**Hand-over after the visit to the van converter**

He fits out panel vans for plumbers and electricians and wants a storage unit that stands against the side wall of the load space, facing the aisle. Today his customers drive with loose boxes. He and his dealers would take 1,500 units a year. The works cost should stay near 650 euros.

What goes in:
- one bulky lot of 35 kg, with pieces up to 800 mm long and 200 mm high, kept low;
- three closed lots of tools, up to 25 kg each;
- four lots of up to 10 kg that one person carries to the job, closed, with tools up to 350 mm long and 50 mm high;
- 20 kg of small fittings, in sight, in lots that come out for filling;
- 20 kg of light goods spread along the top, with divisions he can move.

Room: 1,150 mm along the wall, 1,300 mm high, and 450 mm deep with the keys in. Payload is tight, so no more than 80 kg empty.

Whatever slides out must come out at least 300 mm. Whatever has a lid must open to 110 degrees or more, at the unit and on a bench.

The tools and the four carried lots must be locked for the road, and so must the bulky lot. He accepts four key turns at most. A key must not turn while something behind it is still open. Locked, nothing that slides may move more than 4 mm.

Loads are those of driving: 1 g in any level direction. The vans have a bulkhead, and no crash rating is asked for. Floor and wall take M8 bolts. Tools come back wet and muddy.

He also wants to order other mixes of tool and carry storage later, without paying for a new frame.

# The design

The contents add up to 35 + 3 × 25 + 4 × 10 + 20 + 20 = 190 kg. The unit faces the aisle, so cornering throws the drawers open and braking racks the frame sideways. Both are taken at 1 g. The payload limit pulls toward thin material, the price toward plain steel.

**Stacking five kinds of load**

The heavy, bulky lot goes at the bottom. Pieces 800 mm long rule out two drawers side by side, because half the width leaves only about 420 mm inside. A flap would take the length, but nothing would come out to the aisle. So the base is one wide drawer, 919 mm inside and 248 mm deep.

Above it stand two modules, each 508 wide and 500 high: a rack for the carried lots and a cabinet of three drawers. They share one shell, one deck that serves as floor and, turned over, as top, and one upright pierced for both sets of levels. That answers the wish for other mixes. On top come an open shelf with four bins and a tray with movable dividers. The heights are 365 + 500 + 205 + 108 = 1,178 mm, and the width is 1,016.

**Steel, and what it weighs**

Aluminium of the same thickness would weigh a third as much, but it is also a third as stiff, dearer to buy and harder to spot weld. At 650 euros I choose DC01 steel, 1 mm for shells and drawers, laser cut, folded, spot welded and powder coated. At 1,500 a year this needs no press tools for the large pieces. Each shell's back, sides and front posts are one folded wrap, which leaves few seams to weld. The choice of steel costs mass.

The modules' inner sides stand on the middle of the base's top, so a hat-section stiffener runs beneath it. The same hat, 27 mm high, makes the uprights. It brings the slides in far enough for the drawers' rims to pass the 30 mm posts with 2.75 mm to spare.

**Getting everything out to the aisle**

A slide with 300 mm of travel would leave a drawer's back wall 47 mm behind the unit's face. I buy 300 mm over-travel ball slides that run 330 and leave 17 mm. A full drawer weighs about 29 kg. The light pair is sold for 45 kg, and I derate it to 34 because the drawers are wider than they are deep. The base drawer weighs about 45 kg full and gets a heavy pair, 90 kg derated to 67.

Fully out, half of a 29 kg drawer (142 N) hangs about 155 mm ahead of the unit. The slide's rivets sit 79 and 303 mm behind the face, so the front one carries 142 × (303 + 155) / 224 = 290 N. On 4 mm of 1 mm sheet that is 73 MPa. The base drawer gives 221 × 458 / 224 = 452 N, or 113 MPa.

The carried lots could slide on plain runners, which are cheaper, but then a 13 kg case has to be held as it leaves them and cannot be opened at the unit. So each case lies on a tray with slides. The tray's front stands 17 mm above its deck, and a 14 mm stop holds the case behind. Between these two alone a case could shift 5 mm, or 7.5 with the locked tray's own 2.5, and the brief allows 4. A 4 mm rubber strip glued to the stop leaves 7.5 − 4 = 3.5. Four trays at 109 mm pitch fill the module's 440 mm opening.

The case is 421 × 270 × 66 mm, with a body of 0.8 mm steel to spare the arm. It has two toggle latches, a rear hinge outside the lid's skirt and a die-cast aluminium handle in two stamped saddles. A foam liner keeps the latches tight.

**Three keys instead of eight**

A lock on each drawer and tray would mean eight turns. Instead, each module has one lock high in its right post. Half a turn drops an upright 3 mm bar by 11 mm, and a tooth comes down in front of the rim of every drawer or tray. The tooth laps the rim 4.5 mm down and 5.75 mm across. A pull presses it against the post's turned-in edge, so the lock itself does not carry the load. The rims run back far enough to lie under the teeth over the whole travel, so with a drawer open the key stops partway and cannot lock.

The base drawer has a cam lock. A quarter turn lifts its cam 10 mm past a strike that hangs from the stiffener. At 1 g the full drawer pulls with 45 × 9.81, about 440 N.

**Holding it to the van**

Full, the unit weighs about 286 kg, or 2,800 N at 1 g. Six M8 bolts go through the floor and four through the backs, 850 mm up. The centre of mass lies below those four, so each takes at most 700 N. A 3 mm plate behind every bolt spreads its pull along a fold, as a bare hole in 1 mm sheet would dish.

**Tools worth paying for**

Bins (PP) and drawer pulls (ABS) are injection moulded, handles die-cast, saddles stamped and liners die-cut. They come in numbers of 6,000 to 12,000 a year. Slides, locks, latches, hinges and fasteners are bought. The stops' rubber strips are cut from a roll.

**Order of assembly**

Shells are welded square in a fixture with their uprights, anchor plates, stiffener and strike. Drawers, trays and cases are welded next, the handle captive in its saddles. Then all of these are coated. Slides are riveted in, and locks and bars fitted through the openings. The modules are bolted to the base with eight M6 screws, then come shelf, ends and top tray. With their pulls snapped in and the lids' liners and the stops' strips glued, drawers and trays run in, and they unclip again, which frees the way to the van bolts. The bins go on the shelf, and the keys come last.

**Check against the brief**

- Room: met. 1,016 along the wall and 1,178 high. Depth is 360 + 38 for key and ring + 4 for packing behind the back = 402 mm. The rear screw heads stand out 3.3 mm and would hold the back off a flat wall, so each of the four wall bolts gets two 2 mm M8 washers between back and wall. These eight washers must come in the box, and the parts list lacks them so far.
- Empty mass, 80 kg: missed. I estimate 96 kg, to be weighed. This is the price of 1 mm steel for shells and drawers. Aluminium saves two thirds, so 16 × 3 / 2 = 24 kg of sheet changed to it would only just reach 80. More than that must change, the bolted-on shelf and top tray first and then the drawers; stiffness, welding and cost have to be worked out.
- Contents: met for size. The base drawer takes 919 × 248 mm. A case is 413.8 mm long between its rims and 59 mm high inside. The slides' ratings cover the loads.
- Travel, 300 mm: met, 330 on every drawer and tray.
- Lids, 110 degrees: met on a bench, where a lid falls back to 185. Missed at the unit, where it leans on the front at about 95. The hinge must move forward and up onto the lid's top, ahead of a fixed strip of lid whose width has to be worked out. A case opened with its lid overhanging a bench edge can have its back bent by a push on the lid, so the moved hinge also needs a stop of its own.
- Locked for the road, four key turns at most: met. Three turns lock every drawer and tray.
- No key turns on an open drawer: met only in part for rack and cabinet, where the key stops after about 100 of its 180 degrees and cannot lock; the buyer must say whether that will do. Missed for the base: with that drawer more than about 15 mm out its cam still turns, and then the drawer will not shut. It needs a sprung catch that blocks the cam until the drawer is shut; the catch's place and spring have to be worked out.
- Locked play, 4 mm: met for all that is locked, 2.5 for drawers and trays and 1 for the base. The cases lie loose and can shift 1 mm between tray front and rubber strip, which makes 1 + 2.5 = 3.5 with the trays' own play. That is at nominal sizes: whether the 0.5 mm left covers the tolerances of the folds isn't shown, and they must be added up before release.
- 1 g: to be tested. I estimate that a tooth yields near 900 N, against 284 N from a full drawer, and the base cam near 870 N, against 440.
- Small fittings: met. The bins lift out, but pushed right back they can slide about 25 mm before they meet the shelf's lip, and in braking the last one can slide about 125 mm until all four stand together. This stays open: the shelf needs stops behind and between the bins.
- Movable divisions: met, at 55 mm steps. They suit spread loads; one heavy lump would bend a divider.
- Wet and mud: to be tested. Steel made here is powder coated, and the lock bars are zinc plated.
- M8 bolts: met, with holes and plates for ten.
- Other mixes: met by the shared shell, deck and uprights; the lock bar and the slides' places change with the contents. In a unit already built, the slides' rivets must be drilled out.
- Works cost: not costed. Plain steel, shared pieces, few dedicated tools and three locks serve it.

**Next**

1. Draw the lighter sheet, lids, base lock and bin stops. The model that follows has none of these yet, and all four hold up its release.
2. Get the buyer's answer on the part turn, also before release.
3. Put the washers in the parts list and add up the tolerances of the locked play. Then cost and weigh the changed unit, and test it at 1 g and for wet and mud, also before release.

design.py (build123d, millimetres) builds the pieces and their assembly, and ends with product, the parts list, where each made piece names the folder of its shop programs. Its other words: bodies: what moves as one, the first standing still; joins: how the copies of a body hold; joints: a tree, each at 0 in the pose drawn; stops: copies that meet at the end of a range; loops: pins that close a linkage; followers: pushed along until they touch; order: each copy with the way it comes from, and how far; show: about six seconds of the product at work; stands: false if it is held, hung or bolted down; mounted: what a wall, door or bench holds; carries: the load of its use; yearly: how many are made in a year; spec: the ratings, loads, sizes and flows of such a product. Part 1 of 2:

FILE: design.py
"""Modular steel van storage unit: locking base drawer, case rack, drawer cabinet, bin shelf and top tray."""
from collections import namedtuple
from math import cos, radians, sin, tan

from build123d import *


# Sheet steel
T = 1  # shells, drawers, trays, shelves and lids
PLATE_T = 2  # tray fronts, brace and lock strike
BAR_T = 3  # lock bars and anchor plates
CASE_T = 0.8  # case bodies and hinges
BEND = 1  # inside radius of every bend
EDGE = BEND + T  # from a face to the end of its bend
SEAM = 0.2  # gap at a welded corner
LAP = 20  # spot-welded flanges
LAP_GAP = 0.1  # a corner tab swings in so far from its wall, and the electrodes close the gap

# Shells
WIDTH, DEPTH = 1016, 360
BASE_H, MODULE_H, BAY_H, TOP_H = 365, 500, 205, 108
MODULE_W = WIDTH / 2
RACK_X, CABINET_X = -MODULE_W / 2, MODULE_W / 2
SHELF_Z = BASE_H + MODULE_H
TOP_Z = SHELF_Z + BAY_H
FRAME, BASE_RAIL = 30, 44  # faces of posts and rails; the base's top rail
POST_RETURN, RAIL_RETURN = 22, 19  # edges turned in round the openings; the lock bars' teeth bear on the posts'
GUIDE_RETURN, BACK_LAP = 31, 30  # a module's rails guide its lock bar; the decks' rear flanges take the wall bolts
BOLT_HOLE, BOLT_IN, BOLT_Y = 6.6, 18, (42, 318)  # M6 joints between the modules
BOLT_X = MODULE_W / 2 - BOLT_IN
FOOT_Y = (BOLT_Y[0], 340)  # bolts into the base, ahead of and behind the uprights, so that a socket reaches them
ANCHOR_HOLE, ANCHOR_L, ANCHOR_W = 9, 60, 26  # M8 bolts to the van, each through a plate that lies against a fold
ANCHOR_IN, ANCHOR_X, ANCHOR_Y = EDGE + ANCHOR_W / 2, 200, (130, 250)  # from the fold; along a back, along a side
SIDE_ANCHORS = [(s * (WIDTH / 2 - T - ANCHOR_IN), y) for s in (-1, 1) for y in ANCHOR_Y]
REAR_ANCHORS = [(s * ANCHOR_X, DEPTH - T - ANCHOR_IN) for s in (-1, 1)]
HAT_W, HAT_H, HAT_FOOT = 50, 27, 18  # section of uprights and stiffener
UPRIGHT_H, BASE_UPRIGHT_H, STIFFENER_L, STIFFENER_Y = 405, 150, 1000, 120

# Side-mounted over-travel ball slides, 300 long
Slide = namedtuple("Slide", "heights deep t ball")  # heights of cabinet, middle and drawer rail
LIGHT = Slide((45, 37.4, 29.8), 12.7, 1.2, 3.5)  # 45 kg a pair, 34 under the cabinet's wide drawers, which weigh 29 when full
HEAVY = Slide((53, 41.6, 30.2), 19, 2, 5)  # 90 kg a pair, 67 under the base drawer, which weighs 45 when full
SLIDE_L, TRAVEL, SLIDE_HOLE, SLIDE_SLOT = 300, 330, 4.5, 7.5
CABINET_HOLES, DRAWER_HOLES = (37, 261), (35, 265)  # from the slide's front end
SLIDE_Y, SLIDE_UP = 42, 24  # its front end; its middle above a front's lower edge
TAB_L, TAB_W, TAB_OUT = 20, 12, 0.55  # the drawer rail's spring tabs take up 0 to 0.8 of side room; 0.4 is left after coating
SLIDE_IN = T + HAT_H  # its back from the shell's outside
RIVET_HOLE, RIVET_ROOM = 4.2, 8  # for 4 mm blind rivets, with room for the powder coat; round a rivet's tail
FIXED_RIVET_Y = [SLIDE_Y + y for y in CABINET_HOLES]
MOVING_RIVET_Y = [SLIDE_Y + y for y in DRAWER_HOLES]

# Drawers
GAP = 2.5  # round every front
FRONT_W, BASE_FRONT_W = MODULE_W - 2 * (FRAME + GAP), WIDTH - 2 * (FRAME + GAP)
FRONT_H, BASE_FRONT_H = (182, 140, 108), BASE_H - FRAME - BASE_RAIL - 2 * GAP
FRONT_Z = [FRAME + GAP + sum(h + GAP for h in FRONT_H[:k]) for k in range(3)]
FRONT_DEEP = 19
BOX_W, BASE_BOX_W = MODULE_W - 2 * (SLIDE_IN + LIGHT.deep + TAB_OUT), WIDTH - 2 * (SLIDE_IN + HEAVY.deep + TAB_OUT)
FLOOR_UP, BOX_H, BASE_BOX_H = 6, (155, 120, 85), 255  # floor, with room to sag, and rims above a front's lower edge
RIM_W, RIM_Y = 8.5, 27.5  # the sides' rims, whose front ends the lock bar catches
BOX_END = RIM_Y + TRAVEL - T  # the rims lie under the bar's teeth to the end of the travel, so an open drawer blocks the key
BRACE_Z, BRACE_H, BRACE_DEEP, BRACE_FOOT, BRACE_TAB_W, BRACE_TAB_TOP = 213, 18, 16, 14, 160, 282  # behind the base front
PULL_UP, BASE_PULL_UP = 50, 182  # above a front's lower edge
PULL_W, PULL_H, PULL_R, PULL_T = 110, 46, 7, 2
GRIP_W, GRIP_H, GRIP_R, GRIP_DEEP, GRIP_DOWN = 92, 27, 3, 21, 2.5  # the finger pocket
PULL_WALL, PULL_LIP, PULL_PLAY = 2, 4, 0.2
BARB_W, BARB_H, BARB_LAND, BARB_PLAY = 40, 0.9, 0.5, 0.2
DRAFT = 1.5

# Locks: 19 x 20 barrels in 19.2 x 16.2 double-D holes, and room for the coat
LOCK_D, LOCK_FLAT, LOCK_L, LOCK_HEAD, LOCK_HEAD_H, PLUG_D, LOCK_PLAY = 19, 16, 20, 23, 2.5, 13, 0.2
LOCK_HOLE_PLAY = 0.4  # 0.2 is left after coating
NUT_FLATS, RING_NUT_D, NUT_H = 22, 24, 3
LOCK_X, LOCK_Z, BASE_LOCK_UP = (MODULE_W - FRAME) / 2, 449, 249
CAM_L, CAM_W, CAM_T, CAM_PLAY = 25, 16, 3, 1
STRIKE_W, STRIKE_Y, STRIKE_UP, STRIKE_SLOT, SOCKET_HOLE = 76, 8, 13, (48, 7), 16  # its web lies so far above the lock's axis
CRANK_D, CRANK_T, CRANK_R, CRANK_PIN, CRANK_PIN_L = 15, 2, 5.5, 4, 8
CLIP_GROOVE, CLIP_D, CLIP_T = 3.2, 7, 0.6  # DIN 6799 E-clip on the crank pin
BAR_W, BAR_Y, BAR_Z, BAR_TOP, BAR_PLAY = 25, POST_RETURN + 1, 45, 467, 0.3  # lock bar, drawn raised
TAIL_W, TAIL_PAST = 12, 5  # its ends run in the rails' returns, and always reach so far through them
CLIP_Y = BAR_Y + BAR_T + BAR_PLAY
TOOTH_L, TOOTH_H, TOOTH_UNDER = 11, 16, 4.5  # locked, a tooth reaches so far under a rim's top
KEY_W, KEY_T, KEY_IN, KEY_BOW, KEY_HOLE, KEY_EYE = 7.5, 2, 16, 22, 5, 24  # the eye is measured from the door
RING_D, RING_WIRE, RING_SAG = 15, 1.5, 25

# Case trays
TRAY_PITCH, TRAY_FRONT_H, TRAY_R = 109, 51, 4
TRAY_Z = [FRAME + GAP + k * TRAY_PITCH for k in range(4)]
NOTCH_W, NOTCH_H = 30, 14
TRAY_SIDE_Z, TRAY_DECK_Z, TRAY_STOP_H = 2, 34, 14
TRAY_SIDE_Y = (PLATE_T + BOX_END) / 2  # a side's middle

# Cases; heights are measured from a case's underside
CASE_W, CASE_H, LID_H = 421, 66, 17
CASE_D, CASE_PLAY, LID_PLAY, HEM = 270, 0.5, 1, 6  # a case has its play both ahead and behind on its tray
STRIP_L, STRIP_H, STRIP_T = 400, 12, 4  # rubber on a tray's stop
CASE_Y = PLATE_T + CASE_PLAY
STOP_Y = CASE_Y + CASE_D + CASE_PLAY + STRIP_T
LID_OUT = LID_PLAY + T
LINER_T, LINER_SQUEEZE = 5, 1.7  # firm closed-cell PE foam, 0.3 MPa at this squeeze on the case's rim
HINGE_L, HINGE_LEAF, HINGE_PIN, HINGE_KNUCKLE, HINGE_ROLL = 360, 12.5, 1.8, 3.4, 20
HINGE_DOWN, HINGE_JOG = 3, 3  # its pin below the lid's edge; the length of the fixed leaf's crank
HINGE_Y, HINGE_Z = CASE_D + LID_OUT + HINGE_KNUCKLE / 2, CASE_H - LID_H - HINGE_DOWN  # behind the lid's skirt, so that the lid falls right back
LATCH_X, LATCH_Z, LATCH_OUT, LATCH_PIN = 149, 47.5, 8.5, 3  # the lever's pivot
LEVER_W, LEVER_TAIL_W, LEVER_L, LEVER_TOP = 20, 16, 47, 14
BAIL_W, BAIL_WIRE, BAIL_PIVOT, BAIL_END, BAIL_OUT = 26, 2.5, -13, 12.5, 7  # 1.5 past dead centre
BAIL_DRAW = 0.2  # the lid's foam lifts the keeper so far, against the bail; dead centre draws it down again
EYE_AT = -30  # padlock eye
LEVER_OPEN, LID_OPEN = 110, 197  # the lever's nose meets the lid; the lid meets the case's back, 12 past lying on the bench
HANDLE_Z, HANDLE_SPAN, HANDLE_DROP, HANDLE_GRIP, HANDLE_LEAN = 36, 114, 33, 62, 14.5
HANDLE_W, HANDLE_T, ELBOW_R, KNEE_W, KNEE_R = 16, 13, 20, 11, 8
PIN_D, PIN_END = 6.8, 80  # the handle's pivots
CORE_W, CORE_FLOOR = 9, 3.5  # groove in the handle's back
SADDLE_X, SADDLE_L, SADDLE_W, SADDLE_R, SADDLE_ROOT = 63, 30, 25, 3.8, 3
PIP_L, PIP_W, PIP_H, PIP_SLOPE, PIP_PITCH = 9, 3.6, 0.5, 30, (16, 19)  # weld projections, drawn before the weld flattens them

# Bin shelf and top tray
LIP_H, LIP_Y, END_RETURN = 28, 2, 8
BACK_H, BACK_HOLES = 135, (1, 5)  # the shelf's back, bolted to these holes of each rear post
POST_HOLE, POST_HOLE_Z, POST_HOLE_PITCH, POST_HOLES = 8, 13, 21, 9
BACK_BOLTS = [(s * (WIDTH - FRAME) / 2, T + POST_HOLE_Z + k * POST_HOLE_PITCH) for s in (-1, 1) for k in BACK_HOLES]
SCREW_L = 10
SLOT_W, SLOT_H, SLOT_PITCH, SLOTS, SLOT_Z, SLOT_ROWS = 7, 13, 55, 17, 59, 56
END_HOLE, END_HOLE_PITCH, END_HOLE_Z = 8, 264, 73
DIVIDER_X, DIVIDER_BOLTS = [k * 5 * SLOT_PITCH for k in (-1, 0, 1)], 52
DIVIDER_H, DIVIDER_FLANGE, DIVIDER_PLAY = 101, 24, 0.25
BIN_W, BIN_H, BIN_FRONT_H, BIN_PITCH, BIN_Y = 207, 162, 81, 248, 4
BIN_L, BIN_WALL, BIN_R, BIN_FOOT_Y = 340, 2.4, 6, 42
BIN_RIM_W, BIN_RIM_H, BIN_MOUTH_Y, BIN_SLOPE = 8.5, 6, 8, 60
LABEL_W, LABEL_Z, LABEL_RIB = 166, 36, 3
TOE_PITCH = 156
GATE_Y, DIMPLE_D, DIMPLE_FLAT, DIMPLE_H = BIN_L / 2, 20, 12, 1  # a dimple in the bin's floor keeps the gate's stub off the shelf

UP = (Align.CENTER, Align.CENTER, Align.MIN)
DOWN = (Align.CENTER, Align.CENTER, Align.MAX)
SIDES = (-1, 1)
FRONT = Plane.XZ  # x across, y up, its normal toward the user


def folded(plane, line, length, middle=0, t=T):
    """Sheet bent at right angles along a line. The line is one face, with the metal on its left."""
    face = [Vector(point) for point in line]
    left = [Vector(a.Y - b.Y, b.X - a.X).normalized() * t for a, b in zip(face, face[1:])]
    back = [point + a + b for point, a, b in zip(face, [Vector()] + left, left + [Vector()])]
    with BuildPart() as sheet:
        with BuildSketch(plane.offset(middle)) as section:
            Polygon(*face, *back[::-1], align=None)
            for one, other, a, b in zip(face[1:], back[1:], left, left[1:]):
                inner, outer = (other, one) if a.cross(b).Z > 0 else (one, other)
                fillet(section.vertices().sort_by_distance(inner)[0], BEND)
                fillet(section.vertices().sort_by_distance(outer)[0], BEND + t)
        extrude(amount=length / 2, both=True)
    return sheet.part


def channel(width, height):
    return [(-width / 2, height), (-width / 2, 0), (width / 2, 0), (width / 2, height)]


def pan(width, depth, height, t=T):
    """Four low walls folded up from a floor; the front and back walls close the corners, which are TIG welded."""
    edge = BEND + t
    with BuildPart() as box:
        add(folded(Plane.YZ, channel(depth, height), width - 2 * edge, t=t))
        add(folded(FRONT, channel(width, height), depth - 2 * edge, t=t))
        with Locations((0, 0, edge)):
            with GridLocations(0, depth - t, 1, 2):
                Box(width, t, height - edge, align=UP)
            with GridLocations(width - t, 0, 2, 1):
                Box(t, depth - 2 * (t + SEAM), height - edge, align=UP)
    return box.part


def lapped_pan(width, depth, height, t=T, hem=0):
    """Four high walls folded up from a floor; tabs on the front and back walls are spot welded inside the sides."""
    edge, x, y = BEND + t, width / 2 - t - LAP_GAP, depth / 2
    low, high = edge + T, height - hem
    with BuildPart() as box:
        add(folded(Plane.XY, [(x, y - LAP), (x, y), (-x, y), (-x, y - LAP)], high - low, (low + high) / 2, t))
        mirror(about=FRONT)
        add(folded(Plane.YZ, channel(depth, height), 2 * (x - edge), t=t))
        add(folded(FRONT, channel(width, height), depth - 2 * edge, t=t))
        with Locations((0, 0, edge)):
            with GridLocations(width - t, 0, 2, 1):
                Box(t, depth, height - edge, align=UP)
    return box.part


def holes(plane, points, d, reach=WIDTH):
    """Round holes square to a plane, as far as reach on both sides of it."""
    with BuildPart() as punches:
        with BuildSketch(plane):
            with Locations(*points):
                Circle(d / 2)
        extrude(amount=reach, both=True)
    return punches.part


def barrel_outline(play=0):
    with BuildSketch() as outline:
        Circle((LOCK_D + play) / 2)
        Rectangle(2 * LOCK_D, LOCK_FLAT + play, mode=Mode.INTERSECT)
    return outline.sketch


# ---------------------------------------------------------------- shells

def wrap(width, height, top_rail):
    """Back, both sides and both front posts, folded from one sheet."""
    x, opening = width / 2, height - FRAME - top_rail
    posts = [(x - FRAME, POST_RETURN), (x - FRAME, 0), (x, 0), (x, DEPTH)]
    with BuildPart() as shell:
        add(folded(Plane.XY, posts + [(-u, v) for u, v in posts[::-1]], opening - 2 * SEAM, FRAME + opening / 2))
        add(folded(Plane.XY, [(x, EDGE), (x, DEPTH), (-x, DEPTH), (-x, EDGE)], height, height / 2))
    return shell.part


def make_base_shell():
    x = WIDTH / 2
    posts = [(x - FRAME + EDGE, 0), (x, 0), (x, DEPTH)]
    with BuildPart() as shell:
        add(wrap(WIDTH, BASE_H, BASE_RAIL))
        add(folded(Plane.XY, posts + [(-u, v) for u, v in posts[::-1]], BASE_H, BASE_H / 2))  # posts run past the rails
    return shell.part


def make_module_shell():
    with BuildPart() as shell:
        add(wrap(MODULE_W, MODULE_H, FRAME))
        with Locations(*[(s * (MODULE_W - T) / 2, EDGE / 2, z) for s in SIDES for z in (0, MODULE_H - FRAME + T)]):
            Box(T, EDGE, FRAME - T, align=UP)  # the sides close the rails' ends
        with BuildSketch(FRONT):
            with Locations((LOCK_X, LOCK_Z)):
                add(barrel_outline(LOCK_HOLE_PLAY))
        extrude(amount=-T, mode=Mode.SUBTRACT)
        add(holes(FRONT.offset(-DEPTH), [(s * ANCHOR_X, MODULE_H - ANCHOR_IN) for s in SIDES], ANCHOR_HOLE, T), mode=Mode.SUBTRACT)
    return shell.part


def deck(width, rail, rail_length, rail_return=RAIL_RETURN):
    """A shell's floor with its front rail and three weld flanges; turned over, it is the top."""
    inside = width - 2 * T
    with BuildPart() as panel:
        add(folded(Plane.YZ, [(rail_return, rail), (0, rail), (0, 0), (LAP, 0)], min(rail_length, inside - 2 * EDGE)))
        add(folded(Plane.YZ, [(EDGE, 0), (DEPTH - T, 0), (DEPTH - T, BACK_LAP)], inside - 2 * EDGE))
        add(folded(FRONT, channel(inside, LAP), DEPTH - T - 2 * EDGE, -(DEPTH - T) / 2))
        with Locations((0, T / 2, rail / 2)):
            Box(rail_length, T, rail - 2 * EDGE)
    return panel.part


def bolt_places(*modules, rows=BOLT_Y):
    return [(x + s * BOLT_X, y) for x in modules for s in SIDES for y in rows]


def make_module_deck():
    """As a floor, its slot guides the lock bar's foot; turned over as a top, its notch guides the bar's head."""
    with BuildPart() as panel:
        add(deck(MODULE_W, FRAME, MODULE_W - 2 * (T + SEAM), GUIDE_RETURN))
        add(holes(Plane.XY, bolt_places(0, rows={*BOLT_Y, *FOOT_Y}), BOLT_HOLE), mode=Mode.SUBTRACT)
        add(holes(FRONT.offset(-DEPTH), [(s * ANCHOR_X, ANCHOR_IN) for s in SIDES], ANCHOR_HOLE, 2 * T), mode=Mode.SUBTRACT)
        with BuildSketch(Plane.XY.offset(FRAME)):
            for x, length in ((LOCK_X, BAR_T + 2 * BAR_PLAY), (-LOCK_X, GUIDE_RETURN)):
                with Locations((x, BAR_Y - BAR_PLAY)):
                    Rectangle(TAIL_W + 2 * BAR_PLAY, length, align=(Align.CENTER, Align.MIN))
        extrude(amount=-T, mode=Mode.SUBTRACT)
    return panel.part


def make_base_floor():
    with BuildPart() as panel:
        add(deck(WIDTH, FRAME, WIDTH - 2 * (FRAME - EDGE + SEAM)))
        add(holes(Plane.XY, SIDE_ANCHORS + REAR_ANCHORS, ANCHOR_HOLE), mode=Mode.SUBTRACT)
    return panel.part


def make_base_top():
    with BuildPart() as panel:
        add(deck(WIDTH, BASE_RAIL, WIDTH - 2 * (FRAME - EDGE + SEAM)))
        add(holes(Plane.XY, bolt_places(RACK_X, CABINET_X, rows=FOOT_Y), BOLT_HOLE), mode=Mode.SUBTRACT)
    return panel.part


def make_anchor_plate():  # spreads a bolt's pull along a fold of the shell
    with BuildPart() as plate:
        with BuildSketch():
            RectangleRounded(ANCHOR_L, ANCHOR_W, BAR_T)
            Circle(ANCHOR_HOLE / 2, mode=Mode.SUBTRACT)
        extrude(amount=BAR_T)
    return plate.part


def hat(length, levels=()):
    """Top-hat section, its feet on x = 0, with a slide's rivet hole at each level."""
    half = [(0, HAT_W / 2 + HAT_FOOT), (0, HAT_W / 2 - T), (HAT_H - T, HAT_W / 2 - T)]
    with BuildPart() as bar:
        add(folded(Plane.XY, half + [(u, -v) for u, v in half[::-1]], length, length / 2))
        for z in levels:
            add(holes(Plane.YZ, [(0, z + SLIDE_UP - LAP)], RIVET_HOLE), mode=Mode.SUBTRACT)
    return bar.part


def make_upright():  # pierced for trays and for drawers
    return hat(UPRIGHT_H, {*TRAY_Z, *FRONT_Z})


def make_base_upright():
    return hat(BASE_UPRIGHT_H, FRONT_Z[:1])


def make_stiffener():  # under the base's top, where the two modules meet
    return hat(STIFFENER_L)


def make_lock_strike():
    """Hangs from the stiffener, so that the base lock's cam enters its slot close to the plug. The lock's axis is y."""
    x, top = STRIKE_W / 2, BASE_H - T - HAT_H - FRONT_Z[0] - BASE_LOCK_UP - PLATE_T
    front, back = FRONT_DEEP + EDGE, STIFFENER_Y + HAT_W / 2
    half = [(x, STRIKE_UP), (x, top), (x + HAT_FOOT, top)]
    with BuildPart() as strike:
        add(folded(FRONT, [(-u, v) for u, v in half[::-1]] + half, back - front, -(front + back) / 2, PLATE_T))
        with BuildSketch(Plane.XY.offset(STRIKE_UP)):
            with Locations((0, STRIKE_Y)):
                Rectangle(STRIKE_W - 2 * (BEND + PLATE_T), front - STRIKE_Y, align=(Align.CENTER, Align.MIN))
        extrude(amount=PLATE_T)
        with BuildSketch(Plane.XY.offset(STRIKE_UP)):
            with Locations((0, LOCK_L + LOCK_PLAY - CAM_PLAY)):
                RectangleRounded(*STRIKE_SLOT, BEND, align=(Align.CENTER, Align.MIN))
            with Locations(*[(s * BOLT_IN, FOOT_Y[0]) for s in SIDES]):
                Circle(SOCKET_HOLE / 2)  # lets a driver up to the bolts
        extrude(amount=PLATE_T, mode=Mode.SUBTRACT)
    return strike.part


def lock_bar(rims):
    """Slides behind the right post. The crank pin lowers it until a tooth stands in front of each rim."""
    slot_z, inner = LOCK_Z + CRANK_R, LOCK_X - BAR_W / 2
    foot, head = FRAME - T - TAIL_PAST, MODULE_H - FRAME + T + TAIL_PAST + 2 * CRANK_R
    with BuildPart() as bar:
        with BuildSketch(FRONT):
            with Locations((inner, BAR_Z)):
                Rectangle(BAR_W, BAR_TOP - BAR_Z, align=Align.MIN)
            with Locations((LOCK_X, foot)):
                Rectangle(TAIL_W, head - foot, align=(Align.CENTER, Align.MIN))
            with Locations(*[(inner, z - TOOTH_UNDER + 2 * CRANK_R) for z in rims]):
                Rectangle(TOOTH_L, TOOTH_H, align=(Align.MAX, Align.MIN))
            with Locations((LOCK_X + CRANK_R / 2, slot_z)):
                SlotCenterToCenter(CRANK_R + 2 * T, CRANK_PIN + BAR_PLAY, mode=Mode.SUBTRACT)
        extrude(amount=-BAR_T)
    return bar.part


def make_rack_lock_bar():
    return lock_bar([z + TRAY_FRONT_H for z in TRAY_Z])


def make_cabinet_lock_bar():
    return lock_bar([z + h for z, h in zip(FRONT_Z, BOX_H)])


# ---------------------------------------------------------------- drawers; z = 0 is a front's lower edge

def pull_cutout(z, play):
    with BuildPart() as cutout:
        with BuildSketch(FRONT):
            with Locations((0, z - GRIP_DOWN)):
                RectangleRounded(GRIP_W + 2 * (PULL_WALL + play), GRIP_H + 2 * (PULL_WALL + play), GRIP_R + PULL_WALL + play)
        extrude(amount=-2 * T)
    return cutout.part


def drawer_front(width, height, pull_z):
    with BuildPart() as front:
        with Locations(Location((0, 0, height / 2), (-90, 0, 0))):
            add(pan(width, height, FRONT_DEEP))
        add(pull_cutout(pull_z, PULL_PLAY), mode=Mode.SUBTRACT)
    return front.part

def drawer_box(height):
    """Its front wall is spot welded inside the drawer front."""
    x, back, rim = BOX_W / 2, BOX_END - RIM_W, height - T
    with BuildPart() as box:
        add(folded(FRONT, [(x, rim - LAP), (x, rim), (x + RIM_W, rim)], BOX_END - RIM_Y, -(RIM_Y + BOX_END) / 2))
        mirror(about=Plane.YZ)
        with Locations((0, (T + back) / 2, FLOOR_UP)):
            add(lapped_pan(BOX_W, back - T, height - FLOOR_UP - EDGE))
        add(folded(Plane.YZ, [(back, rim - LAP), (back, rim), (BOX_END, rim)], BOX_W - 4 * EDGE))
        add(holes(Plane.YZ, [(y, SLIDE_UP) for y in MOVING_RIVET_Y], RIVET_HOLE), mode=Mode.SUBTRACT)
        add(pull_cutout(PULL_UP, PULL_LIP), mode=Mode.SUBTRACT)
    return box.part


def make_bottom_drawer_front():
    return drawer_front(FRONT_W, FRONT_H[0], PULL_UP)


def make_middle_drawer_front():
    return drawer_front(FRONT_W, FRONT_H[1], PULL_UP)


def make_top_drawer_front():
    return drawer_front(FRONT_W, FRONT_H[2], PULL_UP)


def base_lock_hole():
    with BuildPart() as punch:
        with BuildSketch(FRONT):
            with Locations((0, BASE_LOCK_UP)):
                add(barrel_outline(LOCK_HOLE_PLAY))
        extrude(amount=-T - PLATE_T)
    return punch.part

def make_base_drawer_front():
    with BuildPart() as front:
        add(drawer_front(BASE_FRONT_W, BASE_FRONT_H, BASE_PULL_UP))
        add(base_lock_hole(), mode=Mode.SUBTRACT)
    return front.part


def make_brace():  # closes a stiff tube on the base front's back, from one side of the box to the other; its tab backs the lock
    top, crown = BRACE_Z + BRACE_H, T + BRACE_DEEP - PLATE_T
    section = [(T, top + BRACE_FOOT), (T, top), (crown, top), (crown, BRACE_Z), (T, BRACE_Z), (T, BRACE_Z - BRACE_FOOT)]
    with BuildPart() as brace:
        add(folded(Plane.YZ, section, BASE_BOX_W - 2 * T, t=PLATE_T))
        with Locations((0, T + PLATE_T / 2, top + BRACE_FOOT)):
            Box(BRACE_TAB_W, PLATE_T, BRACE_TAB_TOP - top - BRACE_FOOT, align=UP)
        add(base_lock_hole(), mode=Mode.SUBTRACT)
    return brace.part


def make_bottom_drawer_box():
    return drawer_box(BOX_H[0])


def make_middle_drawer_box():
    return drawer_box(BOX_H[1])


def make_top_drawer_box():
    return drawer_box(BOX_H[2])


def make_base_drawer_box():  # floor and sides, with flanges that are spot welded inside the front
    x, front = BASE_BOX_W / 2, T + EDGE
    low, high = FLOOR_UP + LAP + EDGE, BRACE_Z - BRACE_FOOT - EDGE
    half = [(x, FLOOR_UP), (x, BASE_BOX_H - T), (x + RIM_W, BASE_BOX_H - T)]
    with BuildPart() as box:
        add(folded(Plane.XY, [(x - LAP, T), (x, T), (x, LAP)], high - low, (low + high) / 2))
        mirror(about=Plane.YZ)
        add(folded(FRONT, [(-u, v) for u, v in half[::-1]] + half, BOX_END - front, -(front + BOX_END) / 2))
        add(folded(Plane.YZ, [(T, FLOOR_UP + LAP), (T, FLOOR_UP), (LAP, FLOOR_UP)], BASE_BOX_W - 2 * EDGE))
        add(holes(Plane.YZ, [(y, SLIDE_UP) for y in MOVING_RIVET_Y], RIVET_HOLE), mode=Mode.SUBTRACT)
    return box.part


def make_base_drawer_back():  # its flanges point backward, and are spot welded to floor and sides
    width, height = BASE_BOX_W - 2 * T, BASE_BOX_H - FLOOR_UP - T
    with BuildPart() as back:
        with Locations(Location((0, BOX_END - LAP, BASE_BOX_H - height / 2), (-90, 0, 0))):
            add([folded(FRONT, channel(width, LAP), height - 2 * EDGE), folded(Plane.YZ, channel(height, LAP), width - 2 * EDGE)])
    return back.part


def pull_pocket(wall):
    """The finger pocket, grown by a wall; it lies behind z = 0."""
    with BuildPart() as pocket:
        with BuildSketch():
            with Locations((0, -GRIP_DOWN)):
                RectangleRounded(GRIP_W + 2 * wall, GRIP_H + 2 * wall, GRIP_R + wall)
        extrude(amount=-GRIP_DEEP - wall, taper=DRAFT)
        fillet(pocket.faces().sort_by(Axis.Z)[0].edges(), PULL_WALL / 2 + wall)
    return pocket.part


def pull_window():
    """Opens the pocket's top, so that the fingers hook up behind its lip."""
    top = GRIP_H / 2 - GRIP_DOWN
    with BuildPart() as window:
        with BuildSketch(Plane.YZ):
            Polygon((top - PULL_WALL, -PULL_LIP), (top - GRIP_R, -2 * GRIP_DEEP), (PULL_H, -2 * GRIP_DEEP), (PULL_H, -PULL_LIP), align=None)
        extrude(amount=PULL_W / 2, both=True)
    return window.part


def make_pull():
    wall, catch = GRIP_H / 2 + PULL_WALL, -T - BARB_PLAY
    with BuildPart() as pull:
        with BuildSketch():
            RectangleRounded(PULL_W, PULL_H, PULL_R)
        extrude(amount=PULL_T, taper=2 * DRAFT)
        add(pull_pocket(PULL_WALL))
        add(pull_pocket(0), mode=Mode.SUBTRACT)
        extrude(pull_pocket(0).faces().sort_by(Axis.Z)[-1], amount=PULL_T, taper=-DRAFT, mode=Mode.SUBTRACT)
        fillet(pull.faces().sort_by(Axis.Z)[-1].edges(), PULL_T / 2)
        add(pull_window(), mode=Mode.SUBTRACT)
        with BuildSketch(Plane.YZ.shift_origin((0, -GRIP_DOWN, 0))):  # barbs in the middle of the long walls, which bow
            Polygon((wall - T, catch), (wall - T, -PULL_LIP), (wall - PULL_PLAY, -PULL_LIP), (wall + BARB_H, catch - BARB_LAND), (wall + BARB_H, catch), align=None)
            mirror(about=Plane.YZ)
        extrude(amount=BARB_W / 2, both=True)
    return pull.part


# ---------------------------------------------------------------- trays and cases

def make_tray_front():
    with BuildPart() as front:
        with BuildSketch(FRONT) as outline:
            Rectangle(FRONT_W, TRAY_FRONT_H, align=(Align.CENTER, Align.MIN))
            with Locations(*[(s * LATCH_X, TRAY_FRONT_H) for s in SIDES]):
                Rectangle(NOTCH_W, 2 * NOTCH_H, mode=Mode.SUBTRACT)  # clears a latch
            fillet(outline.vertices(), TRAY_R)
            with Locations((0, SLIDE_UP)):
                Circle(BOLT_HOLE / 2, mode=Mode.SUBTRACT)  # for the screw through front and deck
        extrude(amount=-PLATE_T)
    return front.part


def make_tray_deck():  # carries the case, and stops it at the back
    x, z, stop_y = BOX_W / 2 - T, TRAY_DECK_Z, STOP_Y
    with BuildPart() as panel:
        add(folded(Plane.YZ, [(stop_y, z + TRAY_STOP_H), (stop_y, z), (PLATE_T, z), (PLATE_T, z - LAP)], 2 * (x - EDGE)))
        add(folded(FRONT, [(x, z - LAP), (x, z), (-x, z), (-x, z - LAP)], stop_y - PLATE_T - 2 * EDGE, -(PLATE_T + stop_y) / 2))
        add(holes(Plane.YZ, [(MOVING_RIVET_Y[0], SLIDE_UP)], RIVET_ROOM), mode=Mode.SUBTRACT)
        add(holes(FRONT, [(0, SLIDE_UP)], BOLT_HOLE), mode=Mode.SUBTRACT)
    return panel.part


def make_tray_side():  # the same piece left and right, pierced for both; on the right, the lock bar's tooth drops in front of its rim
    rim = TRAY_FRONT_H - T
    with BuildPart() as side:
        with Locations((-T / 2, 0, TRAY_SIDE_Z)):
            Box(T, BOX_END - PLATE_T, TRAY_FRONT_H - EDGE - TRAY_SIDE_Z, align=UP)
        add(folded(FRONT, [(0, LAP), (0, rim), (RIM_W, rim)], BOX_END - RIM_Y, (PLATE_T - RIM_Y) / 2))
        add(holes(Plane.YZ, [(s * (y - TRAY_SIDE_Y), SLIDE_UP) for s in SIDES for y in MOVING_RIVET_Y], RIVET_HOLE), mode=Mode.SUBTRACT)
    return side.part


def make_stop_strip():  # glued to a tray's stop, above its bend; takes up the case's play
    return Box(STRIP_L, STRIP_T, STRIP_H, align=(Align.CENTER, Align.MAX, Align.MIN))


def make_case_body():
    r = BEND + CASE_T
    height = CASE_H - T - LINER_T + LINER_SQUEEZE - r
    with BuildPart() as body:
        add(lapped_pan(CASE_W, CASE_D, height, CASE_T, HEM + T))
        with GridLocations(CASE_W, CASE_D, 2, 2):  # reliefs, so that the last punch passes between the rims
            Box(4 * (r + SEAM), 2 * r, r, align=UP, mode=Mode.SUBTRACT)
        for plane, across, along in ((FRONT, CASE_W, CASE_D), (Plane.YZ, CASE_D, CASE_W)):  # the rim is rolled inward
            with BuildSketch(plane):
                with Locations((across / 2 - r, height)):
                    Circle(r)
                    Circle(BEND, mode=Mode.SUBTRACT)
                    Rectangle(2 * r, r, align=(Align.CENTER, Align.MAX), mode=Mode.SUBTRACT)
                with Locations((across / 2 - 2 * r, height)):
                    Rectangle(CASE_T, HEM, align=(Align.MIN, Align.MAX))
                mirror(about=Plane.YZ)
            extrude(amount=along / 2 - 2 * (r + SEAM), both=True)
    return body.part


def make_case_lid():
    return pan(CASE_W + 2 * LID_OUT, CASE_D + 2 * LID_OUT, LID_H)


def make_lid_liner():  # shuts on the case's rim and keeps the latches tight
    with BuildPart() as liner:
        with BuildSketch():
            RectangleRounded(CASE_W, CASE_D, BEND)
        extrude(amount=LINER_T)
    return liner.part


def saddle_face(lift):
    """Half the saddle's section, as a line: its underside, or its top if lifted by a thickness."""
    r, root = SADDLE_R + lift, SADDLE_ROOT - lift
    with BuildLine() as line:
        CenterArc((0, SADDLE_R), r, 0, 90)
        Line((r, SADDLE_R), (r, SADDLE_ROOT))
        CenterArc((r + root, SADDLE_ROOT), root, 180, 90)
        Line((r + root, lift), (SADDLE_W / 2, lift))
    return line.line


def saddle_form(half, length=SADDLE_L):
    """A half section run along the saddle and turned round its closed end."""
    with BuildPart() as form:
        with BuildSketch(Plane.YZ):
            add(half)
            mirror(about=Plane.YZ)
        extrude(amount=-length)
        with BuildSketch(Plane.YZ):
            add(half)
        revolve(axis=-Axis.Z, revolution_arc=180)
    return form.part


def saddle_pips(lift):
    """Four long weld projections under the narrow flange, or their pits if lifted by a thickness."""
    with BuildPart() as pips:
        with BuildSketch(Plane.XY.offset(lift)):
            with Locations((-SADDLE_L / 2, 0)):
                with GridLocations(*PIP_PITCH, 2, 2):
                    SlotOverall(PIP_L, PIP_W)
        extrude(amount=-PIP_H, taper=90 - PIP_SLOPE)
    return pips.part


def make_saddle():
    with BuildSketch() as half:
        with BuildLine():
            add([saddle_face(0), saddle_face(T)])
            Line((0, 2 * SADDLE_R), (0, 2 * SADDLE_R + T))
            Line((SADDLE_W / 2, 0), (SADDLE_W / 2, T))
        make_face()
    with BuildPart() as saddle:
        add([saddle_form(half.sketch), saddle_pips(0)])
        add(saddle_pips(T), mode=Mode.SUBTRACT)
    return saddle.part


def handle_sweep(sections):
    """Ovals (width, height, z of the middle) swept from the grip's middle over elbow and knee to the pivot's end."""
    with BuildPart() as body:
        with BuildLine() as path:
            FilletPolyline((0, -HANDLE_DROP), (HANDLE_GRIP / 2, -HANDLE_DROP), (HANDLE_SPAN / 2, 0), (PIN_END, 0), radius=[ELBOW_R, KNEE_R])
        for run, first, last in zip(path.wire().order_edges(), sections, sections[1:]):
            for at, (width, height, z) in ((0, first), (1, last)):
                with BuildSketch(Plane(run @ at + Vector(0, 0, z), x_dir=(0, 0, 1), z_dir=run % at)):
                    Ellipse(height / 2, width / 2)
            sweep(path=run, multisection=True)
        mirror(about=Plane.YZ)
    return body.part


def make_handle():
    """Its pivots lie along x, and the grip hangs toward -y."""
    with BuildPart() as handle:
        add(handle_sweep(3 * [(HANDLE_W, HANDLE_T, 0)] + [(KNEE_W, PIN_D, 0)] + 2 * [(PIN_D, PIN_D, 0)]))
        add(handle_sweep(3 * [(CORE_W, 2 * (HANDLE_T - CORE_FLOOR), -HANDLE_T / 2)] + [(CORE_W / 3, PIN_D - 1, -PIN_D / 2)]), mode=Mode.SUBTRACT)
    return handle.part


# ---------------------------------------------------------------- shelf, bins and top tray

def make_shelf():
    front, back = LIP_Y - DEPTH / 2, DEPTH / 2
    with BuildPart() as shelf:
        add(folded(Plane.YZ, [(front, LIP_H), (front, 0), (back, 0), (back, BACK_H)], WIDTH - 2 * FRAME - T))
        with Locations((0, back - T / 2, 2 * EDGE)):  # the back laps the rear posts, and braces them against braking
            Box(WIDTH - 2 * (EDGE + T), T, BACK_H - 2 * EDGE, align=UP)
        add(holes(FRONT, BACK_BOLTS, BOLT_HOLE), mode=Mode.SUBTRACT)
        Box(WIDTH - 2 * EDGE, DEPTH - 2 * (LIP_Y + EDGE), T, align=UP)  # runs on under the ends
        add(holes(Plane.XY, [(x, y - DEPTH / 2) for x, y in bolt_places(RACK_X, CABINET_X)], BOLT_HOLE), mode=Mode.SUBTRACT)
    return shelf.part


def make_shelf_end():
    """Its outer face lies on x = 0; the same piece left and right."""
    height, y = BAY_H - T, DEPTH / 2 - T
    with BuildPart() as end:
        add(folded(Plane.XY, [(FRAME, y - END_RETURN), (FRAME, y), (LAP, y)], height - 2 * EDGE))  # the posts' edges are turned in
        mirror(about=FRONT)
        add(pan(height, 2 * y, FRAME - EDGE), rotation=(0, 90, 0))
        column = [(FRAME / 2, POST_HOLE_Z + k * POST_HOLE_PITCH - height / 2) for k in range(POST_HOLES)]
        add(holes(FRONT, column, POST_HOLE), mode=Mode.SUBTRACT)
        add(holes(Plane.XY, [(BOLT_IN, y - DEPTH / 2) for y in BOLT_Y], BOLT_HOLE), mode=Mode.SUBTRACT)
    return end.part


def make_top_tray():
    with BuildPart() as tray:
        add(lapped_pan(WIDTH, DEPTH, TOP_H))
        with BuildSketch(FRONT):
            with Locations((0, SLOT_Z)):
                with GridLocations(SLOT_PITCH, SLOT_ROWS, SLOTS, 2):
                    SlotOverall(SLOT_H, SLOT_W, rotation=90)
        extrude(amount=DEPTH, both=True, mode=Mode.SUBTRACT)
        add(holes(Plane.YZ, [(s * END_HOLE_PITCH / 2, END_HOLE_Z) for s in SIDES], END_HOLE), mode=Mode.SUBTRACT)
        add(holes(Plane.XY, [(s * (WIDTH / 2 - BOLT_IN), y - DEPTH / 2) for s in SIDES for y in BOLT_Y], BOLT_HOLE), mode=Mode.SUBTRACT)
    return tray.part


def make_divider():
    x, y = DIVIDER_FLANGE / 2, DEPTH / 2 - T - DIVIDER_PLAY
    with BuildPart() as divider:
        add(folded(Plane.XY, [(-x, -y), (x, -y), (x, y), (-x, y)], DIVIDER_H, EDGE + DIVIDER_H / 2))
        add(holes(FRONT, [(0, SLOT_Z + s * DIVIDER_BOLTS / 2) for s in SIDES], BOLT_HOLE), mode=Mode.SUBTRACT)
    return divider.part


def bin_below(drop):
    """All that lies so far under the bin's top edge: low front, sloping cheeks, high sides."""
    y, run = BIN_MOUTH_Y + drop * tan(radians(BIN_SLOPE / 2)), (BIN_H - BIN_FRONT_H) / tan(radians(BIN_SLOPE))
    with BuildPart() as space:
        with BuildSketch(Plane.YZ):
            Polygon((-BIN_L, -BIN_H), (2 * BIN_L, -BIN_H), (2 * BIN_L, BIN_H - drop), (y + run, BIN_H - drop), (y, BIN_FRONT_H - drop), (-BIN_L, BIN_FRONT_H - drop), align=None)
        extrude(amount=BIN_W, both=True)
    return space.part


def bin_tub(wall):
    """The bin's outside, or its inside if a wall is taken off."""
    inset = BIN_RIM_W + wall
    front = BIN_RIM_W - (BIN_H - LABEL_Z) * tan(radians(DRAFT))
    with BuildPart() as tub:
        with BuildSketch(Plane.XY.offset(BIN_H)):
            with Locations((0, front + wall)):
                Rectangle(BIN_W - 2 * inset, BIN_L - inset - front - wall, align=(Align.CENTER, Align.MIN))
        extrude(amount=wall - BIN_H, taper=DRAFT)
        nose = Plane((0, BIN_FOOT_Y, 0), z_dir=(0, LABEL_Z, BIN_FOOT_Y - BIN_RIM_W))
        split(bisect_by=nose.offset(wall))
        fillet(tub.edges().group_by(Axis.Z)[:-1], BIN_R - wall)
        with Locations((0, GATE_Y, wall)):
            Cone(DIMPLE_D / 2, DIMPLE_FLAT / 2, DIMPLE_H, align=UP, mode=Mode.SUBTRACT)
    return tub.part


def bin_skirt(wall):
    with BuildPart() as skirt:
        with BuildSketch(Plane.XY.offset(BIN_FRONT_H - BIN_RIM_H)):
            with Locations((0, BIN_L / 2)):
                RectangleRounded(BIN_W - 2 * wall, BIN_L - 2 * wall, BIN_R - wall)
        extrude(amount=BIN_H - BIN_FRONT_H + BIN_RIM_H, taper=DRAFT / 2)
        add(bin_below(wall), mode=Mode.INTERSECT)
    return skirt.part


def bin_label_pocket():
    with BuildPart() as pocket:
        with BuildSketch(Plane.XY.offset(LABEL_Z + LABEL_RIB)):
            Rectangle(LABEL_W - 3 * LABEL_RIB, 2 * (BIN_RIM_W - T))
        extrude(amount=BIN_FRONT_H - LABEL_Z, taper=-DRAFT / 2)
    return pocket.part


def make_bin():
    with BuildPart() as tub:
        add(bin_skirt(0))
        add([bin_skirt(BIN_WALL), bin_below(BIN_RIM_H)], mode=Mode.SUBTRACT)  # a turned-down rim
        add(bin_tub(0) & bin_below(0))
        with BuildSketch(Plane.XY.offset(BIN_FRONT_H - T)):  # frame for a stick-on label
            with Locations((0, T)):
                Rectangle(LABEL_W, BIN_RIM_W + T, align=(Align.CENTER, Align.MIN))
        extrude(amount=LABEL_Z + T - BIN_FRONT_H, taper=DRAFT / 2)
        with BuildSketch(Plane.XY.offset(LABEL_Z)):  # two square toes under the sloping nose meet the shelf's lip
            with Locations(*[(s * TOE_PITCH / 2, BIN_RIM_W) for s in SIDES]):
                Rectangle(BIN_WALL, BIN_FOOT_Y, align=(Align.CENTER, Align.MIN))
        extrude(amount=-LABEL_Z, taper=DRAFT / 2)
        add([bin_tub(BIN_WALL), bin_label_pocket()], mode=Mode.SUBTRACT)
    return tub.part


# ---------------------------------------------------------------- bought parts

def rail(height, t, web, lip, turned, back, front):
    """One member of a slide: it opens toward +x, and the cabinet rail's back lies on z = 0."""
    low, deep = min(web, lip), abs(lip - web)
    with BuildPart() as member:
        with BuildSketch(Plane.YZ.offset(back)):
            with Locations((0, low + deep / 2)):
                Rectangle(height, deep)
                Rectangle(height - 2 * t, deep - 2 * t, mode=Mode.SUBTRACT)
            with Locations((0, lip)):
                Rectangle(height - 2 * (t + turned), 3 * t, mode=Mode.SUBTRACT)
        extrude(amount=front - back)
    return member.part


def ball_rows(slide, outer, x, length, play=0):
    y = (slide.heights[outer] + slide.heights[outer + 1] - 2 * slide.t) / 4
    return holes(Plane.YZ.offset(x), [(s * y, 0.6 * slide.deep) for s in SIDES], slide.ball + play, length / 2)


def make_cabinet_rail(slide):
    with BuildPart() as member:
        add(rail(slide.heights[0], slide.t, 0, slide.deep - 1.8, 1.5, -SLIDE_L, 0))
        add([ball_rows(slide, 0, 0, 2 * SLIDE_L, 0.1), holes(Plane.XY, [(-CABINET_HOLES[0], 0)], SLIDE_HOLE)], mode=Mode.SUBTRACT)
        with BuildSketch():
            with Locations((-CABINET_HOLES[1], 0)):
                SlotOverall(SLIDE_SLOT, SLIDE_HOLE)  # takes up the uprights' pitch
        extrude(amount=slide.t, mode=Mode.SUBTRACT)
        with Locations((1.5 - SLIDE_L, 0, 0)):
            Box(3, slide.heights[0] / 3, slide.deep - 1, align=UP)  # rear stop and hold-in catch
    return member.part


def make_middle_rail(slide):
    with BuildPart() as member:
        add(rail(slide.heights[1], slide.t, slide.t + 2.2, slide.deep - 1.4, 1.5, 3 - SLIDE_L, -1))
        add([ball_rows(slide, 0, -0.77 * SLIDE_L, 0.4 * SLIDE_L), ball_rows(slide, 1, -0.23 * SLIDE_L, 0.4 * SLIDE_L)])
        add(holes(Plane.XY, [(-x, 0) for x in CABINET_HOLES], 10), mode=Mode.SUBTRACT)  # lets the rivets through
    return member.part


def make_drawer_rail(slide):
    with BuildPart() as member:
        add(rail(slide.heights[2], slide.t, slide.deep, 2 * slide.t + 2.8, 0, 3 - SLIDE_L, 0))
        with Locations(*[(-x, 0, slide.deep + TAB_OUT) for x in DRAWER_HOLES]):  # a spring tab, lanced round each hole
            Box(TAB_L, TAB_W + 2, 2 * slide.t, align=DOWN, mode=Mode.SUBTRACT)
            with Locations((-2, 0)):
                Box(TAB_L + 2, TAB_W, slide.t, align=DOWN)
        add([ball_rows(slide, 1, 0, 2 * SLIDE_L, 0.1), holes(Plane.XY, [(-x, 0) for x in DRAWER_HOLES], SLIDE_HOLE)], mode=Mode.SUBTRACT)
    return member.part


def make_rivet(slide):  # 4 mm blind rivet, as set
    grip = slide.t + T
    with BuildPart() as rivet:
        with BuildSketch(FRONT):
            Polygon((0, -grip - 4), (2.2, -grip - 4), (2.9, -grip - 1.2), (2.9, -grip), (2, -grip), (2, 0), (4.2, 0), (4.2, 0.6), (1.5, 1.7), (0, 1.7), align=None)
        revolve(axis=Axis.Z)
    return rivet.part

def make_screw():  # ISO 7380-2 M6; its flange covers the slots and the posts' holes
    with BuildPart() as screw:
        with BuildSketch(FRONT):
            with BuildLine():
                Polyline((2.4, 3.3), (0, 3.3), (0, -SCREW_L), (3, -SCREW_L), (3, 0), (6.8, 0), (6.8, 1.2), (5, 1.2))
                RadiusArc((5, 1.2), (2.4, 3.3), -6)
            make_face()
        revolve(axis=Axis.Z)
        with BuildSketch(Plane.XY.offset(1.2)):
            RegularPolygon(2, 6, major_radius=False)
        extrude(amount=3, mode=Mode.SUBTRACT)
    return screw.part


def make_tray_screw():  # ISO 4762 M6
    with BuildPart() as screw:
        Cylinder(5, 6, align=UP)
        chamfer(screw.edges().sort_by(Axis.Z)[-1], 0.5)
        Cylinder(3, SCREW_L, align=DOWN)
        with BuildSketch(Plane.XY.offset(6)):
            RegularPolygon(2.5, 6, major_radius=False)
        extrude(amount=-3.3, mode=Mode.SUBTRACT)
    return screw.part


def make_nut():  # DIN 6923 M6
    with BuildPart() as nut:
        with BuildSketch():
            RegularPolygon(5, 6, major_radius=False)
        extrude(amount=6)
        Cylinder(7.1, 1.5, align=UP)
        Hole(3)
    return nut.part


def make_lock_barrel():
    """The door's face lies on z = 0, and the key goes in from +z."""
    with BuildPart() as barrel:
        Cylinder(LOCK_HEAD / 2, LOCK_HEAD_H, align=UP)
        chamfer(barrel.edges().sort_by(Axis.Z)[-1], 1)
        extrude(barrel_outline(), amount=-LOCK_L)
        Hole(PLUG_D / 2 + 0.05)
    return barrel.part


def make_lock_nut():
    with BuildPart() as nut:
        with BuildSketch(Plane.XY.offset(-T - PLATE_T)):
            RegularPolygon(NUT_FLATS / 2, 6, major_radius=False)
            Circle(LOCK_D / 2, mode=Mode.SUBTRACT)
        extrude(amount=-NUT_H)
    return nut.part

def make_ring_nut():  # slotted for a tube key, as no socket fits into a post
    with BuildPart() as nut:
        with BuildSketch(Plane.XY.offset(-T)):
            Circle(RING_NUT_D / 2)
            Circle(LOCK_D / 2, mode=Mode.SUBTRACT)
        extrude(amount=-NUT_H)
        with Locations((0, 0, -T - NUT_H)):
            Box(NUT_H, RING_NUT_D, NUT_H, mode=Mode.SUBTRACT)
    return nut.part


def plug(tail, thickness):
    with BuildPart() as core:
        with Locations((0, 0, LOCK_HEAD_H)):
            Cylinder(PLUG_D / 2, LOCK_HEAD_H + LOCK_L + LOCK_PLAY, align=DOWN)
            Box(KEY_W + 0.3, KEY_T + 0.3, KEY_IN, align=DOWN, mode=Mode.SUBTRACT)
        with BuildSketch(Plane.XY.offset(-LOCK_L - LOCK_PLAY)):
            add(tail)
        extrude(amount=-thickness)
    return core.part


def make_cam_plug():  # unlocked; a quarter turn swings the cam up into the strike's slot
    return plug(Pos((CAM_L - CAM_W / 2) / 2, 0) * RectangleRounded(CAM_L + CAM_W / 2, CAM_W, CAM_W / 3), CAM_T)


def make_crank_plug():  # unlocked; half a turn takes the pin from top to bottom dead centre
    disc = Circle(CRANK_D / 2)
    with BuildPart() as core:
        add(plug(disc, CRANK_T))
        with Locations((0, CRANK_R, -LOCK_L - LOCK_PLAY)):
            Cylinder(CRANK_PIN / 2, CRANK_PIN_L, align=DOWN)
        with Locations((0, CRANK_R, -CLIP_Y)):
            Cylinder(CRANK_PIN, CLIP_T + 0.05, align=DOWN, mode=Mode.SUBTRACT)
            Cylinder(CLIP_GROOVE / 2, CLIP_T + 0.05, align=DOWN)
    return core.part


def make_clip():
    with BuildPart() as clip:
        with BuildSketch():
            Circle(CLIP_D / 2)
            Circle(CLIP_GROOVE / 2, mode=Mode.SUBTRACT)
            Rectangle(CLIP_D, 0.9 * CLIP_GROOVE, align=(Align.MIN, Align.CENTER), mode=Mode.SUBTRACT)
        extrude(amount=CLIP_T)
    return clip.part


def key(bow, thickness):
    """Its eye lies at the origin, and its blade points to -y."""
    tip = LOCK_HEAD_H - KEY_IN - KEY_EYE
    with BuildPart() as blank:
        with BuildSketch():
            Rectangle(KEY_W, -tip, align=(Align.CENTER, Align.MAX))
            with Locations((0, LOCK_HEAD_H + 0.3 - KEY_EYE)):
                Rectangle(KEY_W + 3, KEY_W, align=(Align.CENTER, Align.MIN))
            with Locations(*[(s * KEY_W / 2, tip + y) for s in SIDES for y in (0, 5, 9)]):
                RegularPolygon(1.5, 4, mode=Mode.SUBTRACT)
        extrude(amount=KEY_T / 2, both=True)
        with BuildSketch():
            with Locations((0, KEY_HOLE - 0.5 - KEY_BOW / 2)):
                add(bow)
        extrude(amount=thickness / 2, both=True)
        Hole(KEY_HOLE / 2)
    return blank.part


def make_key():
    return key(Circle(KEY_BOW / 2), KEY_T)


def make_black_key():
    return key(RectangleRounded(KEY_BOW, KEY_BOW, 6), 2 * KEY_T)


def make_key_ring():
    return Torus((RING_D - RING_WIRE) / 2, RING_WIRE / 2)


def make_latch_base():
    """Toggle latch: x runs up the case from the lever's pivot, z out of its wall."""
    wide = LEVER_W - 2 * T - 0.4
    with BuildPart() as base:
        with BuildSketch(FRONT):
            Polygon((-9, 0), (-2, 0), (3, LATCH_OUT), (-3, LATCH_OUT), align=None)
            with Locations((0, LATCH_OUT)):
                Circle(3)
        extrude(amount=wide / 2, both=True)
        with Locations((0, 0, T)):
            Box(LEVER_W, wide - 2 * T, LEVER_TOP, align=UP, mode=Mode.SUBTRACT)
        with Locations((-20, 0)):
            Box(36, LEVER_TAIL_W - 4, T, align=UP)
        with BuildSketch(FRONT):  # padlock eye
            with Locations((EYE_AT, 0)):
                RectangleRounded(9, 18, 3, align=(Align.CENTER, Align.MIN))
            with Locations((EYE_AT, 13.5)):
                Circle(2.5, mode=Mode.SUBTRACT)
        extrude(amount=T, both=True)
        add(holes(FRONT, [(0, LATCH_OUT)], LATCH_PIN, LEVER_W / 2))
    return base.part


def make_latch_lever():
    top, waist = LEVER_TOP, -19
    back = [(5, top), (waist, top), (waist - 5, top - 5), (8 - LEVER_L, top - 5), (-LEVER_L, top)]
    with BuildPart() as lever:
        with BuildSketch(FRONT):
            Polygon(*back, (-LEVER_L, top - 1.3), (8 - LEVER_L, top - 6.3), (waist - 5, 4), (waist - 4, 0), (waist, 0), (BAIL_PIVOT, 4), (2, 4), (5, 7), align=None)
        extrude(amount=LEVER_W / 2, both=True)
        with BuildSketch():
            Polygon((5, 0), (5, LEVER_W / 2), (waist, LEVER_W / 2), (waist - 5, LEVER_TAIL_W / 2), (-LEVER_L, LEVER_TAIL_W / 2), (-LEVER_L, 0), align=None)
            mirror(about=FRONT)
        extrude(amount=top, mode=Mode.INTERSECT)
        fillet(lever.faces().sort_by(Axis.Z)[-1].edges().filter_by(Axis.X), 1.5)
        for width, until in ((LEVER_W, 2), (LEVER_TAIL_W, 4)):  # a channel, open toward the case
            with BuildSketch(FRONT):
                Polygon(*[(x, z - T) for x, z in back[:until]], (back[until - 1][0], 0), (5, 0), align=None)
            extrude(amount=width / 2 - T, both=True, mode=Mode.SUBTRACT)
        with Locations((EYE_AT - 1, 0)):
            Box(14, 5, 2 * top, mode=Mode.SUBTRACT)
        add([holes(FRONT, [(0, LATCH_OUT)], LATCH_PIN + 0.1), holes(FRONT, [(BAIL_PIVOT, BAIL_OUT)], BAIL_WIRE + 0.1)], mode=Mode.SUBTRACT)
    return lever.part


def make_latch_bail():
    y = (BAIL_W - BAIL_WIRE) / 2
    half = [(BAIL_PIVOT, LEVER_W / 2 - 3, BAIL_OUT), (BAIL_PIVOT, y + 0.2, BAIL_OUT), (BAIL_END, y, BAIL_OUT)]
    with BuildPart() as bail:
        with BuildLine():
            FilletPolyline(*half, *[(u, -v, w) for u, v, w in half[::-1]], radius=[1.8, 3, 3, 1.8])
        with BuildSketch(Plane(half[0], z_dir=(0, 1, 0))):
            Circle(BAIL_WIRE / 2)
        sweep()
    return bail.part


def make_latch_keeper():
    seat, lip = BAIL_END - BAIL_WIRE / 2 - BAIL_DRAW, BAIL_OUT + BAIL_WIRE / 2
    with BuildPart() as keeper:
        with Locations((seat, 0, LID_OUT)):
            Box(10, LEVER_W, T, align=UP)
        with BuildSketch(FRONT):
            Polygon((seat, LID_OUT), (seat, lip - 0.5), (seat + 1.5, lip + 1), (seat + 0.7, lip + 1.8), (seat - 1.2, lip), (seat - 1.2, LID_OUT), align=None)
        extrude(amount=LEVER_TAIL_W / 2, both=True)
    return keeper.part


def hinge_leaf(crank, way, first):
    """Piano hinge leaf with every second knuckle; the pin lies along x."""
    y = -HINGE_KNUCKLE / 2
    face = [(y, 0), (y - crank, way * HINGE_JOG), (y - crank, way * HINGE_LEAF)]
    with BuildPart() as leaf:
        with BuildSketch(Plane.YZ):
            Polygon(*face, *[(u + CASE_T, v) for u, v in face[::-1]], align=None)
        extrude(amount=HINGE_L / 2, both=True)
        Cylinder(HINGE_KNUCKLE / 2, HINGE_L, rotation=(0, 90, 0))
        with Locations(*[((k + 0.5) * HINGE_ROLL - HINGE_L / 2, 0) for k in range(first, HINGE_L // HINGE_ROLL, 2)]):
            Box(HINGE_ROLL + SEAM, 2 * HINGE_KNUCKLE, HINGE_KNUCKLE + SEAM, mode=Mode.SUBTRACT)
    return leaf.part


def make_hinge_body_leaf():  # cranked in under the lid's skirt, to lie on the case's back
    with BuildPart() as leaf:
        add(hinge_leaf(LID_OUT, -1, 1))
        Cylinder(HINGE_PIN / 2, HINGE_L, rotation=(0, 90, 0))
    return leaf.part


def make_hinge_lid_leaf():  # lies on the outside of the lid's skirt
    with BuildPart() as leaf:
        add(hinge_leaf(0, 1, 0))
        Cylinder(HINGE_PIN / 2 + 0.05, HINGE_L, rotation=(0, 90, 0), mode=Mode.SUBTRACT)
    return leaf.part


# ---------------------------------------------------------------- places

def facing(origin, z_dir, x_dir=(1, 0, 0)):
    return Plane(origin, x_dir, z_dir).location


ABOVE, BELOW, AHEAD, BEHIND = (0, 0, 1), (0, 0, -1), (0, -1, 0), (0, 1, 0)
OVER = Rot(0, 180, 0)
